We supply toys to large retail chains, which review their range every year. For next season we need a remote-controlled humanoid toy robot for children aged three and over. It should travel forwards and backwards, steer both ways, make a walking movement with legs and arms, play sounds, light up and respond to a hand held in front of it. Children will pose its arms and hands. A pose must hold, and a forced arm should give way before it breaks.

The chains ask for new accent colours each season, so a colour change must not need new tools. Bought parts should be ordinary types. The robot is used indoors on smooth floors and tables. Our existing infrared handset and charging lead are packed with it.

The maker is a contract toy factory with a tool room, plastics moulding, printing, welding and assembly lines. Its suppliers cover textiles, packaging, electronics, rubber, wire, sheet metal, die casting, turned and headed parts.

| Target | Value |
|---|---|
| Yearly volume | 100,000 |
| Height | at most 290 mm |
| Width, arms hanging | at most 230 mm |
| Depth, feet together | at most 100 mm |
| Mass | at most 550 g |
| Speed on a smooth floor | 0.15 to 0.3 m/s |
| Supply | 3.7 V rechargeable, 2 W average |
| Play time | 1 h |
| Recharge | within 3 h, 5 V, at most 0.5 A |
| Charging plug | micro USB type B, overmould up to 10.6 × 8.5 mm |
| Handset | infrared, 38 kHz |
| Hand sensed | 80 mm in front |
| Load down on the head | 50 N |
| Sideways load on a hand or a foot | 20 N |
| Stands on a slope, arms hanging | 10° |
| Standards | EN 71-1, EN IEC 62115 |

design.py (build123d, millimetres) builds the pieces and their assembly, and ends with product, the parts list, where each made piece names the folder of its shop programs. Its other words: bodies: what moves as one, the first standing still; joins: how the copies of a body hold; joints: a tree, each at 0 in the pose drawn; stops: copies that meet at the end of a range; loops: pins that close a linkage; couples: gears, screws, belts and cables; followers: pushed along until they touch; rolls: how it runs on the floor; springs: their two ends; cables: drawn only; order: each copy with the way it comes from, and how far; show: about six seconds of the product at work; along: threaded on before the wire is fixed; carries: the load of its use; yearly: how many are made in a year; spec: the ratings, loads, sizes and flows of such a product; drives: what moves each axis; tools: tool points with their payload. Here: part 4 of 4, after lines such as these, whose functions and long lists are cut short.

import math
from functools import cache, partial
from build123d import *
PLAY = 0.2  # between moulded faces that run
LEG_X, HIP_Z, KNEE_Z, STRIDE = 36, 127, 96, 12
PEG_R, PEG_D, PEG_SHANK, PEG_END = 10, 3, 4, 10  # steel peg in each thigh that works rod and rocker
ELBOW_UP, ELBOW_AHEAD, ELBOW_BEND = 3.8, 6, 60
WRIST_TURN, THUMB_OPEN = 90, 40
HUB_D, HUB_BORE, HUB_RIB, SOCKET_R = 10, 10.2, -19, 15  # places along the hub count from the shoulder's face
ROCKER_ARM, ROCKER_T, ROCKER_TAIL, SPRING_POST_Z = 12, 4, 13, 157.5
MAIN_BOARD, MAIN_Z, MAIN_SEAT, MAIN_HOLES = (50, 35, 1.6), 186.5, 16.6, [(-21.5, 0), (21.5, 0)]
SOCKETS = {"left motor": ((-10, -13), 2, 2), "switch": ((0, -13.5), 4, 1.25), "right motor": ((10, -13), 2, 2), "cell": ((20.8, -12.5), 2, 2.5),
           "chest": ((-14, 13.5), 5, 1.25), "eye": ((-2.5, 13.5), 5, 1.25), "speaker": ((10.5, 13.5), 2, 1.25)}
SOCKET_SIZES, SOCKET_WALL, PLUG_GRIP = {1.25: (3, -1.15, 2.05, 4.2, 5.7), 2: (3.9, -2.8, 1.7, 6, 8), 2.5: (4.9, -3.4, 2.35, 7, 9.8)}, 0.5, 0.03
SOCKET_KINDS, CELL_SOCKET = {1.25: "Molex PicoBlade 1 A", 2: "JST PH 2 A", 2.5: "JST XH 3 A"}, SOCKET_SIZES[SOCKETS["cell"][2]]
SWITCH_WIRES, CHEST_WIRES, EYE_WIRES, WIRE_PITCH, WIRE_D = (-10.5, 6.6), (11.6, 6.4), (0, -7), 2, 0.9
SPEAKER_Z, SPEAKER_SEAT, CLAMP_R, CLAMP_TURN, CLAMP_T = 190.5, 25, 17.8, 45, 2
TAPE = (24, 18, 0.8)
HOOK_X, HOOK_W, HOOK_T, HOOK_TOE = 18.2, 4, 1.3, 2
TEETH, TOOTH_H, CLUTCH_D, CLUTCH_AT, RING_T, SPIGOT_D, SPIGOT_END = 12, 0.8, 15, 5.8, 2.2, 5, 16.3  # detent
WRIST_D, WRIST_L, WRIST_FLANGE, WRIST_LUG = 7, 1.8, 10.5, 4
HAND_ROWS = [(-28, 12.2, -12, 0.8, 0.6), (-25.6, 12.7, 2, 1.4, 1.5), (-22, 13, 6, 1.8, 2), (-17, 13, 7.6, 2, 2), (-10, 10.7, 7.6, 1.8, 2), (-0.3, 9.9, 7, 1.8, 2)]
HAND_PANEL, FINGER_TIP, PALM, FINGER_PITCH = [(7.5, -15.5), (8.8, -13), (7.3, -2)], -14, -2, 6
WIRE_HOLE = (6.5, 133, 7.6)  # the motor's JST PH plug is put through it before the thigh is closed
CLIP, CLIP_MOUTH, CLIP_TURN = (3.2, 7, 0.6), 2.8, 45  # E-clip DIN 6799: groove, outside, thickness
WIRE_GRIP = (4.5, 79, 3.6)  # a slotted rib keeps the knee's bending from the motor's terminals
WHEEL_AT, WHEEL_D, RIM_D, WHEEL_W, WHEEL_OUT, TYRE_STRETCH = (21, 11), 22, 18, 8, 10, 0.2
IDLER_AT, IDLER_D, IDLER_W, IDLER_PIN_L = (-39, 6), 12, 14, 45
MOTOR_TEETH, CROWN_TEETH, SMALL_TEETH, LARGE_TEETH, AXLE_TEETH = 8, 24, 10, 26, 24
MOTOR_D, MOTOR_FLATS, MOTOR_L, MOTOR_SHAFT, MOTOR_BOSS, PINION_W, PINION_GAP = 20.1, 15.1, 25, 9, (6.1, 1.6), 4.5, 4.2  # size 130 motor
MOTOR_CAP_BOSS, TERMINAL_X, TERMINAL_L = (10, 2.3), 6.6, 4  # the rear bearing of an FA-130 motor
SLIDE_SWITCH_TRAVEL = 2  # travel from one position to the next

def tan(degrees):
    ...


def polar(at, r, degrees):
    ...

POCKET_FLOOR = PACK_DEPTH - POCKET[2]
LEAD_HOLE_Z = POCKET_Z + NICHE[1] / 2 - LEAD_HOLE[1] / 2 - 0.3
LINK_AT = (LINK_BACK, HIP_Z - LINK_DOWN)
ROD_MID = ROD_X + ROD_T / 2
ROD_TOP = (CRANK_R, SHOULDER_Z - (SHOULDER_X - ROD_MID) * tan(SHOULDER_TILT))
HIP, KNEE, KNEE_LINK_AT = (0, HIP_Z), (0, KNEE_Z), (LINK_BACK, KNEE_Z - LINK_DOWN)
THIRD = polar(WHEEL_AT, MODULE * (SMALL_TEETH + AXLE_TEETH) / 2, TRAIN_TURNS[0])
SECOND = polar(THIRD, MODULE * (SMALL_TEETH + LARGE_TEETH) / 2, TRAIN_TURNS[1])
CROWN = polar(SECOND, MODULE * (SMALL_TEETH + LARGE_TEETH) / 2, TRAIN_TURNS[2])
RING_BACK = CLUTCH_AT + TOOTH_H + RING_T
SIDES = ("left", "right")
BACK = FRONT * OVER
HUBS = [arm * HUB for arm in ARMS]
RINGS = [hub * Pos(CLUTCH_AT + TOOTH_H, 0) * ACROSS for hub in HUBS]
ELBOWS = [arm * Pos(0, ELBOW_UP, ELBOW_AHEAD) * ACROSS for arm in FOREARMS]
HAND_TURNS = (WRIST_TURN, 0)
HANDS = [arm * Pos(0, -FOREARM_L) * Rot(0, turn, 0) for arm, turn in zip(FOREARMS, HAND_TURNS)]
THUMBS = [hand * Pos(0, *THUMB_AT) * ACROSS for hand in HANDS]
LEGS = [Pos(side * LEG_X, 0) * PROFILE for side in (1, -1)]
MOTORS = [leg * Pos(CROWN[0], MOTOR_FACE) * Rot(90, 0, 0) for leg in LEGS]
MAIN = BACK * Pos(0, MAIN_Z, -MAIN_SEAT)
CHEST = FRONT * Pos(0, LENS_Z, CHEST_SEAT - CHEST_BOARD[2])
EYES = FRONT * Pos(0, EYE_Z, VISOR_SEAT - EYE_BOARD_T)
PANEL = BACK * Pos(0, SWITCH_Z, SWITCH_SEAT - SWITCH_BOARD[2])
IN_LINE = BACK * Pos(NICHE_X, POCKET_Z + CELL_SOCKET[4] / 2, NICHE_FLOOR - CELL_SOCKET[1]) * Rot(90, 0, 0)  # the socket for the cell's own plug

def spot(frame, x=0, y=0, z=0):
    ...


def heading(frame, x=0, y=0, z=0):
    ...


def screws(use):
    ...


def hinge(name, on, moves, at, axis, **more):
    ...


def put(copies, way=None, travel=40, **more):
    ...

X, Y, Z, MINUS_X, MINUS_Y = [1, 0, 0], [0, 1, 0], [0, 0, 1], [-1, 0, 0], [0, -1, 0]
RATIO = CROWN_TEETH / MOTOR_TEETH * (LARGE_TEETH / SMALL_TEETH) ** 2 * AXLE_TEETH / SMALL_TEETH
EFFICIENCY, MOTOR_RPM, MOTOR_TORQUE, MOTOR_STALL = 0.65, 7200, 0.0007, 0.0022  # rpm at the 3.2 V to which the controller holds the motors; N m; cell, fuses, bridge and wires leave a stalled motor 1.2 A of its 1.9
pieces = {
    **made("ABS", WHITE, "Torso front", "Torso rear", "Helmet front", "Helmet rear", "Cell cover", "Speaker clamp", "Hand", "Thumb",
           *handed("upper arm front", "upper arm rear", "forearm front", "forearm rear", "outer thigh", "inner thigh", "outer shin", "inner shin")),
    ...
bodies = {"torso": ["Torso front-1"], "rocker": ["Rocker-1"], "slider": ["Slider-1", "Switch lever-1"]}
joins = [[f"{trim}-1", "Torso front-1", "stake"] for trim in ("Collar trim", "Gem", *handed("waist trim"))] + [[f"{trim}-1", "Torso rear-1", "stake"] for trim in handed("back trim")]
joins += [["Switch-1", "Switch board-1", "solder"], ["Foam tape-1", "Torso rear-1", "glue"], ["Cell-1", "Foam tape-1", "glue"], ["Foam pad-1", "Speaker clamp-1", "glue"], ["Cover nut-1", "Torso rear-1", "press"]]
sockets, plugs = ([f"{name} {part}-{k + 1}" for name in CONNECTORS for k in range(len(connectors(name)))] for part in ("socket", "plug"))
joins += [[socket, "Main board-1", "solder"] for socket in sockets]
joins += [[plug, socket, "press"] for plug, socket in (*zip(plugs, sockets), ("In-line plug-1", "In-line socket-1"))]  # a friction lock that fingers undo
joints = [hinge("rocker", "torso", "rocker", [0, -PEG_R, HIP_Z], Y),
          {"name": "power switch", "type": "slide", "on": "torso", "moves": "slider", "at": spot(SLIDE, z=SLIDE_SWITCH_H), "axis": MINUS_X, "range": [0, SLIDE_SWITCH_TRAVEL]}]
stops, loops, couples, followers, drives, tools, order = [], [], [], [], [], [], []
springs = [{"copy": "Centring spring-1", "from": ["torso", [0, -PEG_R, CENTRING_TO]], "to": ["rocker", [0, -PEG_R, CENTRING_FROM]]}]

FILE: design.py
for k, side in enumerate(SIDES):
    n, own, leg = k + 1, side.title(), LEGS[k]
    out, inward = (X, MINUS_X) if k == 0 else (MINUS_X, X)
    along_hub, along_elbow = heading(HUBS[k], x=1), heading(ELBOWS[k], z=1)
    thigh_body, shin_body, arm_body, forearm_body = (f"{side} {name}" for name in ("thigh", "shin", "upper arm", "forearm"))
    bodies |= {
        thigh_body: [f"{own} outer thigh-1", f"{own} inner thigh-1", f"{own} thigh plate-1", f"Drive peg-{n}", *screws(thigh_body)],  # the peg is caught in it, free to turn
        f"{side} link": [f"Leg link-{n}"],
        shin_body: [f"{own} outer shin-1", f"{own} inner shin-1", *[f"{name}-{n}" for name in ("Knee pad", "Knee pin", "Link pin", "Gearbox lid", "Gearbox base", "Motor", "Capacitor", "Idler pin")],
                    *[f"Gear shaft-{n + more}" for more in (0, 2, 4)], *screws(shin_body), *screws(f"{side} gearbox")],
        f"{side} wheel": [f"{name}-{n}" for name in ("Axle", "Axle gear", "Wheel", "Tyre")],
        f"{side} third gear": [f"Compound gear-{n + 2}"],
        f"{side} second gear": [f"Compound gear-{n}"],
        f"{side} crown gear": [f"Crown gear-{n}"],
        f"{side} rotor": [f"Motor shaft-{n}", f"Pinion-{n}"],
        f"{side} idler": [f"Idler-{n}"],
        f"{side} rod": [f"Arm rod-{n}"],
        f"{side} hub": [f"Shoulder hub-{n}", f"Washer-{n}", f"Detent spring-{n}", *screws(f"{side} hub")],
        arm_body: [f"{own} upper arm front-1", f"{own} upper arm rear-1", f"Shoulder plate-{n}", f"Upper knuckle-{n}", f"Elbow ring-{n}", f"Elbow ring-{n + 2}", *screws(arm_body)],
        f"{side} detent": [f"Detent ring-{n}"],
        forearm_body: [f"{own} forearm front-1", f"{own} forearm rear-1", f"Lower knuckle-{n}", f"Elbow pin-{n}", *screws(forearm_body)],
        f"{side} hand": [f"{name}-{n}" for name in ("Hand", "Wrist ring", "Thumb pin")],
        f"{side} thumb": [f"Thumb-{n}", f"Thumb ring-{n}"],
    }
    joins += [[f"{own} thigh plate-1", f"{own} outer thigh-1", "stake"], [f"Capacitor-{n}", f"Motor-{n}", "solder"], [f"Clip-{n}", f"Hip pin-{n}", "snap"]]
    joins += [[f"Hip pin-{n + more}", "Hip frame-1", "press"] for more in (0, 2)]
    joins += [[f"{a}-{n}", f"{b}-{n}", "press"] for a, b in (("Pinion", "Motor shaft"), ("Axle gear", "Axle"), ("Wheel", "Axle"), ("Elbow pin", "Lower knuckle"), ("Thumb pin", "Hand"))]
    joins += [[f"Tyre-{n}", f"Wheel-{n}", "press"], [f"Wrist ring-{n}", f"Hand-{n}", "press"]]  # both are stretched on
    wrist_range = [end - HAND_TURNS[k] for end in (-WRIST_TURN, WRIST_TURN)]
    joints += [
        hinge(f"{side} hip", "torso", thigh_body, spot(leg, *HIP), X, range=[-STRIDE, STRIDE], holds_by="load"),  # the wheel's push swings it, the gears' drag holds it, and the spring centres it off the floor
        hinge(f"{side} knee", thigh_body, shin_body, spot(leg, *KNEE), X),
        hinge(f"{side} link", "torso", f"{side} link", spot(leg, *LINK_AT), X),
        *[hinge(f"{side} {name}", shin_body, f"{side} {name}", spot(leg, *at), X) for name, at in (("third gear", THIRD), ("second gear", SECOND), ("crown gear", CROWN), ("idler", IDLER_AT), ("wheel", WHEEL_AT))],
        hinge(f"{side} rotor", shin_body, f"{side} rotor", spot(MOTORS[k]), Z),
        hinge(f"{side} rod", thigh_body, f"{side} rod", [out[0] * ROD_MID, -PEG_R, HIP_Z], X),
        hinge(f"{side} shoulder", "torso", f"{side} hub", spot(HUBS[k], HUB_RIB), along_hub),
        hinge(f"{side} arm", f"{side} hub", arm_body, spot(HUBS[k], 2), along_hub, holds_by=[f"Detent ring-{n}", f"Shoulder hub-{n}"]),
        {"name": f"{side} detent", "type": "slide", "on": arm_body, "moves": f"{side} detent", "at": spot(RINGS[k]), "axis": along_hub, "range": [0, TOOTH_H]},
        hinge(f"{side} elbow", arm_body, forearm_body, spot(ELBOWS[k]), along_elbow, range=[0, ELBOW_BEND], holds_by=[f"Elbow ring-{n}", f"Lower knuckle-{n}"]),
        hinge(f"{side} wrist", forearm_body, f"{side} hand", spot(HANDS[k], y=WRIST_L / 2), heading(HANDS[k], y=1), range=wrist_range, holds_by=[f"Wrist ring-{n}", f"{own} forearm front-1"]),
        hinge(f"{side} thumb", f"{side} hand", f"{side} thumb", spot(THUMBS[k]), heading(THUMBS[k], z=-1), range=[0, THUMB_OPEN], holds_by=[f"Thumb ring-{n}", f"Hand-{n}"]),
    ]
    stops += [{"joint": f"{side} hip", "at": end, "between": [f"{own} inner thigh-1", f"Hip pin-{n + 2}"]} for end in (-STRIDE, STRIDE)]
    stops += [{"joint": f"{side} elbow", "at": 0, "between": [f"Upper knuckle-{n}", f"Lower knuckle-{n}"]},
              {"joint": f"{side} elbow", "at": ELBOW_BEND, "between": [f"Upper knuckle-{n}", f"{own} forearm front-1"]}]
    stops += [{"joint": f"{side} wrist", "at": end, "between": [f"Hand-{n}", f"{own} forearm rear-1"]} for end in wrist_range]
    stops += [{"joint": f"{side} thumb", "at": end, "between": [f"Thumb-{n}", f"Hand-{n}"]} for end in (0, THUMB_OPEN)]
    loops += [{"between": [f"{side} link", shin_body], "at": spot(leg, *KNEE_LINK_AT), "axis": X},
              {"between": [f"{side} rod", f"{side} hub"], "type": "slot", "at": [out[0] * ROD_MID, *ROD_TOP], "axis": Y, "along": X},  # the tilted crank's pin also slides along the rod's eye
              {"between": ["rocker", thigh_body], "type": "slot", "at": [out[0] * ROCKER_ARM, -PEG_R, HIP_Z], "axis": [out[0] * ROCKER_ARM, -PEG_R, 0], "along": [out[0] * PEG_R, ROCKER_ARM, 0]}]
    couples += [
        {"follows": f"{side} third gear", "drive": f"{side} wheel", "ratio": -AXLE_TEETH / SMALL_TEETH, "between": [f"Compound gear-{n + 2}", f"Axle gear-{n}"]},
        {"follows": f"{side} second gear", "drive": f"{side} third gear", "ratio": -LARGE_TEETH / SMALL_TEETH, "between": [f"Compound gear-{n}", f"Compound gear-{n + 2}"]},
        {"follows": f"{side} crown gear", "drive": f"{side} second gear", "ratio": -LARGE_TEETH / SMALL_TEETH, "between": [f"Crown gear-{n}", f"Compound gear-{n}"]},
        {"follows": f"{side} rotor", "drive": f"{side} crown gear", "ratio": CROWN_TEETH / MOTOR_TEETH, "between": [f"Pinion-{n}", f"Crown gear-{n}"]},
    ]
    followers.append({"joint": f"{side} detent", "between": [f"Detent ring-{n}", f"Shoulder hub-{n}"], "toward": -1})
    springs.append({"copy": f"Detent spring-{n}", "from": [f"{side} hub", spot(HUBS[k], SPIGOT_END)], "to": [f"{side} detent", spot(HUBS[k], RING_BACK)]})
    drives.append({"joint": f"{side} wheel", "by": [f"Motor-{n}", f"Motor shaft-{n}"], "rated": round(MOTOR_TORQUE * RATIO * EFFICIENCY, 3), "peak": round(MOTOR_STALL * RATIO * EFFICIENCY, 3),
                   "speed": round(6 * MOTOR_RPM / RATIO), "brake": False})
    tools.append({"on": f"Hand-{n}", "at": spot(HANDS[k], 0, HAND_ROWS[0][0], FINGER_TIP), "payload_kg": 0})  # the hands carry no rated load

    order += [
        {"group": f"{side} axle", "steps": [put(f"Axle-{n}"), put(f"Axle gear-{n}", MINUS_X, 25)]},
        {"group": f"{side} motor", "steps": [put([f"Motor-{n}", f"Motor shaft-{n}"]), put(f"Pinion-{n}", [0, 0, -1], 10), put(f"Capacitor-{n}", Z, 10)]},
        {"group": f"{side} wheel", "steps": [put(f"Wheel-{n}"), put(f"Tyre-{n}", out, 15)]},
        {"group": f"{side} drive", "steps": [
            put(f"Gearbox base-{n}"), put([f"Gear shaft-{n + more}" for more in (0, 2, 4)], X), put(f"@{side} axle", X), put(f"Crown gear-{n}", X), put(f"Compound gear-{n + 2}", X),
            put(f"Compound gear-{n}", X), put(f"@{side} motor", X), put(f"Gearbox lid-{n}", X), put(screws(f"{side} gearbox"), X), put(f"@{side} wheel", out)]},
        {"group": f"{side} outer thigh", "steps": [put(f"{own} outer thigh-1"), put(f"{own} thigh plate-1", out, 15)]},
        {"group": f"{side} leg", "steps": [
            put(f"{own} outer shin-1"), put(f"Knee pad-{n}", inward), put(f"@{side} drive", inward, 60), put([f"Idler pin-{n}", f"Knee pin-{n}", f"Link pin-{n}"], inward, 60), put(f"Idler-{n}", inward),
            put(f"@{side} outer thigh", inward, 60), put(f"Leg link-{n}", inward), put([f"Hip pin-{n}", f"Hip pin-{n + 2}", f"Drive peg-{n}"], inward, 50),
            # the motor's lead is laid along the open leg, and its plug is put through the inner thigh as that is lowered
            put(f"{own} inner thigh-1", inward, 60), put(screws(thigh_body), inward), put(f"{own} inner shin-1", inward, 60), put(screws(shin_body), inward, 50), put(f"Arm rod-{n}", inward, 15)]},
        {"group": f"{side} thumb", "steps": [put(f"Thumb-{n}"), put(f"Thumb ring-{n}", heading(THUMBS[k], z=-1), 10)]},
        {"group": f"{side} hand", "steps": [put(f"Hand-{n}"), put(f"@{side} thumb", heading(HANDS[k], z=-1), 25),
                                            put(f"Thumb pin-{n}", heading(HANDS[k], x=1), 30), put(f"Wrist ring-{n}", heading(HANDS[k], y=1), 10)]},
        {"group": f"{side} blade", "steps": [put(f"Upper knuckle-{n}"), put(f"Elbow ring-{n}", along_elbow, 10), put(f"Elbow ring-{n + 2}", heading(ELBOWS[k], z=-1), 10)]},
        {"group": f"{side} elbow", "steps": [put(f"Lower knuckle-{n}"), put(f"@{side} blade", heading(ELBOWS[k], y=1), 20), put(f"Elbow pin-{n}", along_elbow, 25)]},
        {"group": f"{side} hub", "steps": [put(f"Shoulder hub-{n}"), *[put(copy, along_hub, 25) for copy in (f"Detent ring-{n}", f"Detent spring-{n}", f"Washer-{n}", screws(f"{side} hub"))]]},
        {"group": f"{side} arm", "steps": [
            put(f"{own} forearm front-1"), put(f"@{side} hand", Y), put(f"@{side} elbow", Y), put(f"{own} forearm rear-1", Y), put(screws(forearm_body), Y),
            put(f"{own} upper arm front-1", MINUS_Y), put(f"@{side} hub", Y), put(f"Shoulder plate-{n}", Y), put(f"{own} upper arm rear-1", Y), put(screws(arm_body), Y)]},
    ]

order += [
    {"group": "legs", "steps": [put("Hip frame-1"), put("@left leg", X), put("@right leg", MINUS_X), put(["Clip-1", "Clip-2"], [0, *polar((0, 0), 1, CLIP_TURN)], 30)]},
    {"group": "clamp", "steps": [put("Speaker clamp-1"), put("Foam pad-1", Y, 10)]},
    {"group": "cell's plug", "steps": [put("In-line socket-1"), put("In-line plug-1", [0, 0, -1], 10)]},
    {"group": "head", "steps": [put("Helmet front-1"), put("Visor-1", Y), put("Eye board-1", Y), put(screws("eye board"), Y), put(["Ear cap-1", "Ear cap-2"], Y), put("Helmet rear-1", Y), put(screws("helmet"), Y)]},
    {"group": "main board", "steps": [put("Main board-1"), put(sockets, Y, 10)]},
    {"group": "switch", "steps": [put("Switch board-1"), put(["Switch-1", "Switch lever-1"], Y, 15), put("Slider-1", Y, 15)]},
    {"group": "back", "steps": [put("Torso rear-1"), put(["Left back trim-1", "Right back trim-1"], Y), put("Cover nut-1", MINUS_Y),
                                put([f"Speaker{part}-1" for part in ("", " cone", " gasket", " terminals")], MINUS_Y), put("@clamp", MINUS_Y), put(screws("clamp"), MINUS_Y),
                                put("@switch", MINUS_Y), put(screws("switch board"), MINUS_Y)]},
    put("Torso front-1"), put(["Collar trim-1", "Gem-1", "Left waist trim-1", "Right waist trim-1"], MINUS_Y),
    *[put(copy, Y) for copy in ("Chest window-1", "Baffle-1", "Chest board-1", screws("chest board"), "@main board", screws("main board"), "Rocker-1", "Washer-3", screws("rocker"), "Centring spring-1", screws("spring"))],
    put("@left arm", Y, 60), put("@right arm", Y, 60), put("@legs", Y, 100),  # the rods' upper eyes come to lie on the cranks, and are pressed on
    put(screws("frame"), Y), put("@head", Y, 60), put(plugs, Y), put("@back", Y, 60), put(screws("torso"), Y),
    put("@cell's plug", Y, 20), put("Foam tape-1", Y, 15), put("Cell-1", Y, 15), put("Cell cover-1", path=[[0, 0, -HOOK_TOE - PLAY], [0, 15, 0]]), put("Cover screw-1", Y, 15),
]


def wire(colour, *runs, d=WIRE_D):
    """One wire through runs of (body, corner, corner, ...), each corner rounded to a little over three diameters."""
    corners = [(body, Vector(point)) for body, *places in runs for point in places]
    ways = [(b[1] - a[1]).normalized() for a, b in zip(corners, corners[1:])]
    through = [(*corners[0], ways[0])]
    for (body, at), before, after in zip(corners[1:], ways, ways[1:]):
        reach = max(3.1 * d * tan(before.get_angle(after) / 2), 0.5)
        through += [(body, at - before * reach, before), (body, at + after * reach, after)]
    through.append((*corners[-1], ways[-1]))
    return {"d": d, "finish": f"{colour} plastic", "through": [[body, [round(v, 2) for v in point], [round(v, 3) for v in way]] for body, point, way in through]}


def contact(socket, pin):
    """Where a wire enters its plug on the main board."""
    (x, y), ways, pitch = SOCKETS[socket]
    return spot(MAIN, x + (pin - (ways - 1) / 2) * pitch, y, MAIN_BOARD[2] + SOCKET_SIZES[pitch][4])


def hole(board_place, row, pin, ways):
    """Where a wire leaves the underside of a small board."""
    return spot(board_place, row[0] + (pin - (ways - 1) / 2) * WIRE_PITCH, row[1])


# Supply rails
#   VBAT   3.7 V from the cell, 4 A at most, through a 2 A resettable fuse on the main board (24 AWG lead with 3 A plugs, one of them under the cell)
#   VSW    VBAT behind the three transistors that the slide switch turns on; 0.7 A running, 2.9 A with both motors stalled and full sound.
#          It feeds the motor driver and the amplifier, so the switch stops both drives
#   +3V3   from the regulator on VSW, 60 mA: controller, sound memory, eye and chest boards
#   VBUS   5 V, 0.35 A, from the socket on the switch board to the charger (switch cable)
# Loads and inputs
#   left and right motor: one bridge each of a DRV8833 (1.5 A; it also brakes the standing boot) and a 0.5 A resettable fuse, 1.2 A stalled, by a 2 A plug and two 28 AWG wires up shin and thigh
#   speaker: a class AB amplifier on the controller's analogue output, 0.35 A, two wires;  eye lamps and 38 kHz remote receiver: controller, five wires through the neck
#   gesture emitters and their 56 kHz receiver: controller, five wires;  slide switch, socket and charge lamp: four wires
# The wires to switch board, speaker and cell lie in a fold, so that the back can be lifted off far enough to unplug them.
COLOURS = ("red", "black", "yellow", "blue", "white")
cables = []
for k, side in enumerate(SIDES):
    for pin in (0, 1):
        s, (y, z, _) = 1 - 2 * k, WIRE_GRIP
        start, end = spot(MOTORS[k], (2 * pin - 1) * TERMINAL_X, 0, -MOTOR_L - TERMINAL_L), contact(f"{side} motor", pin)
        grip, lane, rise = s * (LEG_X - 1.15 - pin), s * (LEG_X - 4 - 1.2 * pin), WIRE_HOLE[1] - 0.6 + 1.2 * (1 - pin)
        cables.append(wire(COLOURS[pin],
                           (f"{side} shin", start, (start[0], start[1], start[2] + 3), (grip, y, z - 5), (grip, y, z + 2), (lane, y, 86), (lane, 6.4, 92.3)),
                           (f"{side} thigh", (lane, 10, 100), (lane, 8, 108), (lane, 3.8, 118), (lane, WIRE_HOLE[0], rise)),
                           ("torso", (end[0], WIRE_HOLE[0] + 0.6 - 1.2 * pin, rise), (end[0], 9 - 1.2 * pin, 150), (end[0], -2, end[2]), end)))
for pin in range(4):
    start, end = hole(PANEL, SWITCH_WIRES, pin, 4), contact("switch", pin)
    cables.append(wire(COLOURS[pin], ("torso", start, (start[0], 12, start[2]), (end[0], 12, 152), (end[0], 12, 168), (end[0], 5.5, 168), (end[0], 5.5, 146), (end[0], -1, 146), (end[0], -1, end[2]), end)))
for pin in range(5):
    start, end = hole(CHEST, CHEST_WIRES, 4 - pin, 5), contact("chest", pin)
    cables.append(wire(COLOURS[pin], ("torso", start, (start[0], -18.3, start[2]), (end[0], -18.3, 205.8), (end[0], -6, 205.8), (end[0], -6, end[2]), end)))
    start, end = hole(EYES, EYE_WIRES, 4 - pin, 5), contact("eye", pin)
    cables.append(wire(COLOURS[pin], ("torso", start, (start[0], -1, start[2]), (end[0], -1, 213), (end[0], -1, end[2]), end)))
for pin in (0, 1):
    start, end = spot(BACK, 2.7 * pin - 1.35, SPEAKER_Z - 8.9, SPEAKER_SEAT - 3.7), contact("speaker", pin)
    lane = end[0] + 4  # between the two hubs' cranks
    cables.append(wire(COLOURS[pin], ("torso", start, (start[0], 12, start[2]), (lane, 12, 202), (lane, 5.5, 202), (lane, 5.5, 180), (lane, -1, 180), (lane, -1, end[2]), (end[0], -7, end[2]), end)))
    start, end = spot(IN_LINE, 2.5 * pin - 1.25), contact("cell", pin)
    cables.append(wire(COLOURS[pin], ("torso", start, (*start[:2], LEAD_HOLE_Z), (start[0], 7.5, LEAD_HOLE_Z), (end[0], 7, 150), (end[0], -1, 150), (end[0], -1, end[2]), end), d=1.2))
    end = spot(IN_LINE, 2.5 * pin - 1.25, 0, CELL_SOCKET[4])
    cables.append(wire(COLOURS[pin], ("torso", (end[0], POCKET_FLOOR + TAPE[2], end[2] - 6), (*end[:2], end[2] - 2.5), end), d=1.2))

product = {
    "name": "Remote-controlled humanoid toy robot",  # its infrared handset and charging lead, which are packed with it, are left out
    "yearly": 100000,
    "pieces": pieces,
    "bodies": bodies,
    "joins": joins,
    "joints": joints,
    "stops": stops,
    "loops": loops,
    "couples": couples,
    "followers": followers,
    "springs": springs,
    "drives": drives,
    "tools": tools,
    "cables": cables,
    "rolls": {"along": MINUS_Y, "wheels": [[f"{side} {name}", f"{piece}-{k + 1}"] for name, piece in (("wheel", "Tyre"), ("idler", "Idler")) for k, side in enumerate(SIDES)]},  # each boot has its own motor, and it steers by them
    "order": order,
    "show": [
        {"move": {"power switch": SLIDE_SWITCH_TRAVEL}, "seconds": 0.3},
        {"light": True, "seconds": 0.3},
        *[{"move": {"left hip": way * STRIDE, "roll": 25 * (step + 1)}, "seconds": 0.5} for step, way in enumerate((-1, 1, -1, 1, 0))],  # in walking the wheels take turns
        {"move": {"left arm": -90, "right arm": 90, "left elbow": 50, "right elbow": 50}, "seconds": 1},
        {"move": {"left wrist": -WRIST_TURN, "right wrist": -WRIST_TURN, "left thumb": THUMB_OPEN, "right thumb": THUMB_OPEN}, "seconds": 0.7},
        {"move": {"roll": -75}, "seconds": 1},
        {"move": {joint: 0 for side in SIDES for joint in (f"{side} arm", f"{side} elbow", f"{side} wrist", f"{side} thumb")}, "seconds": 0.8},
    ],
    "carries": [{"on": ["Helmet front-1", "Helmet rear-1"], "newtons": 50}],  # a child leans on it
    "spec": {"size": [None, None, 260], "grams": 430, "volts": 3.7, "watts": 2, "run_hours": 1,
             "loads": [{"on": "Hand-1", "newtons": 20, "way": X, "at": spot(HANDS[0], y=-15)}, {"on": "Left outer shin-1", "newtons": 20, "way": X, "at": [LEG_X, 0, 10]}]},  # a child bends a limb aside
}
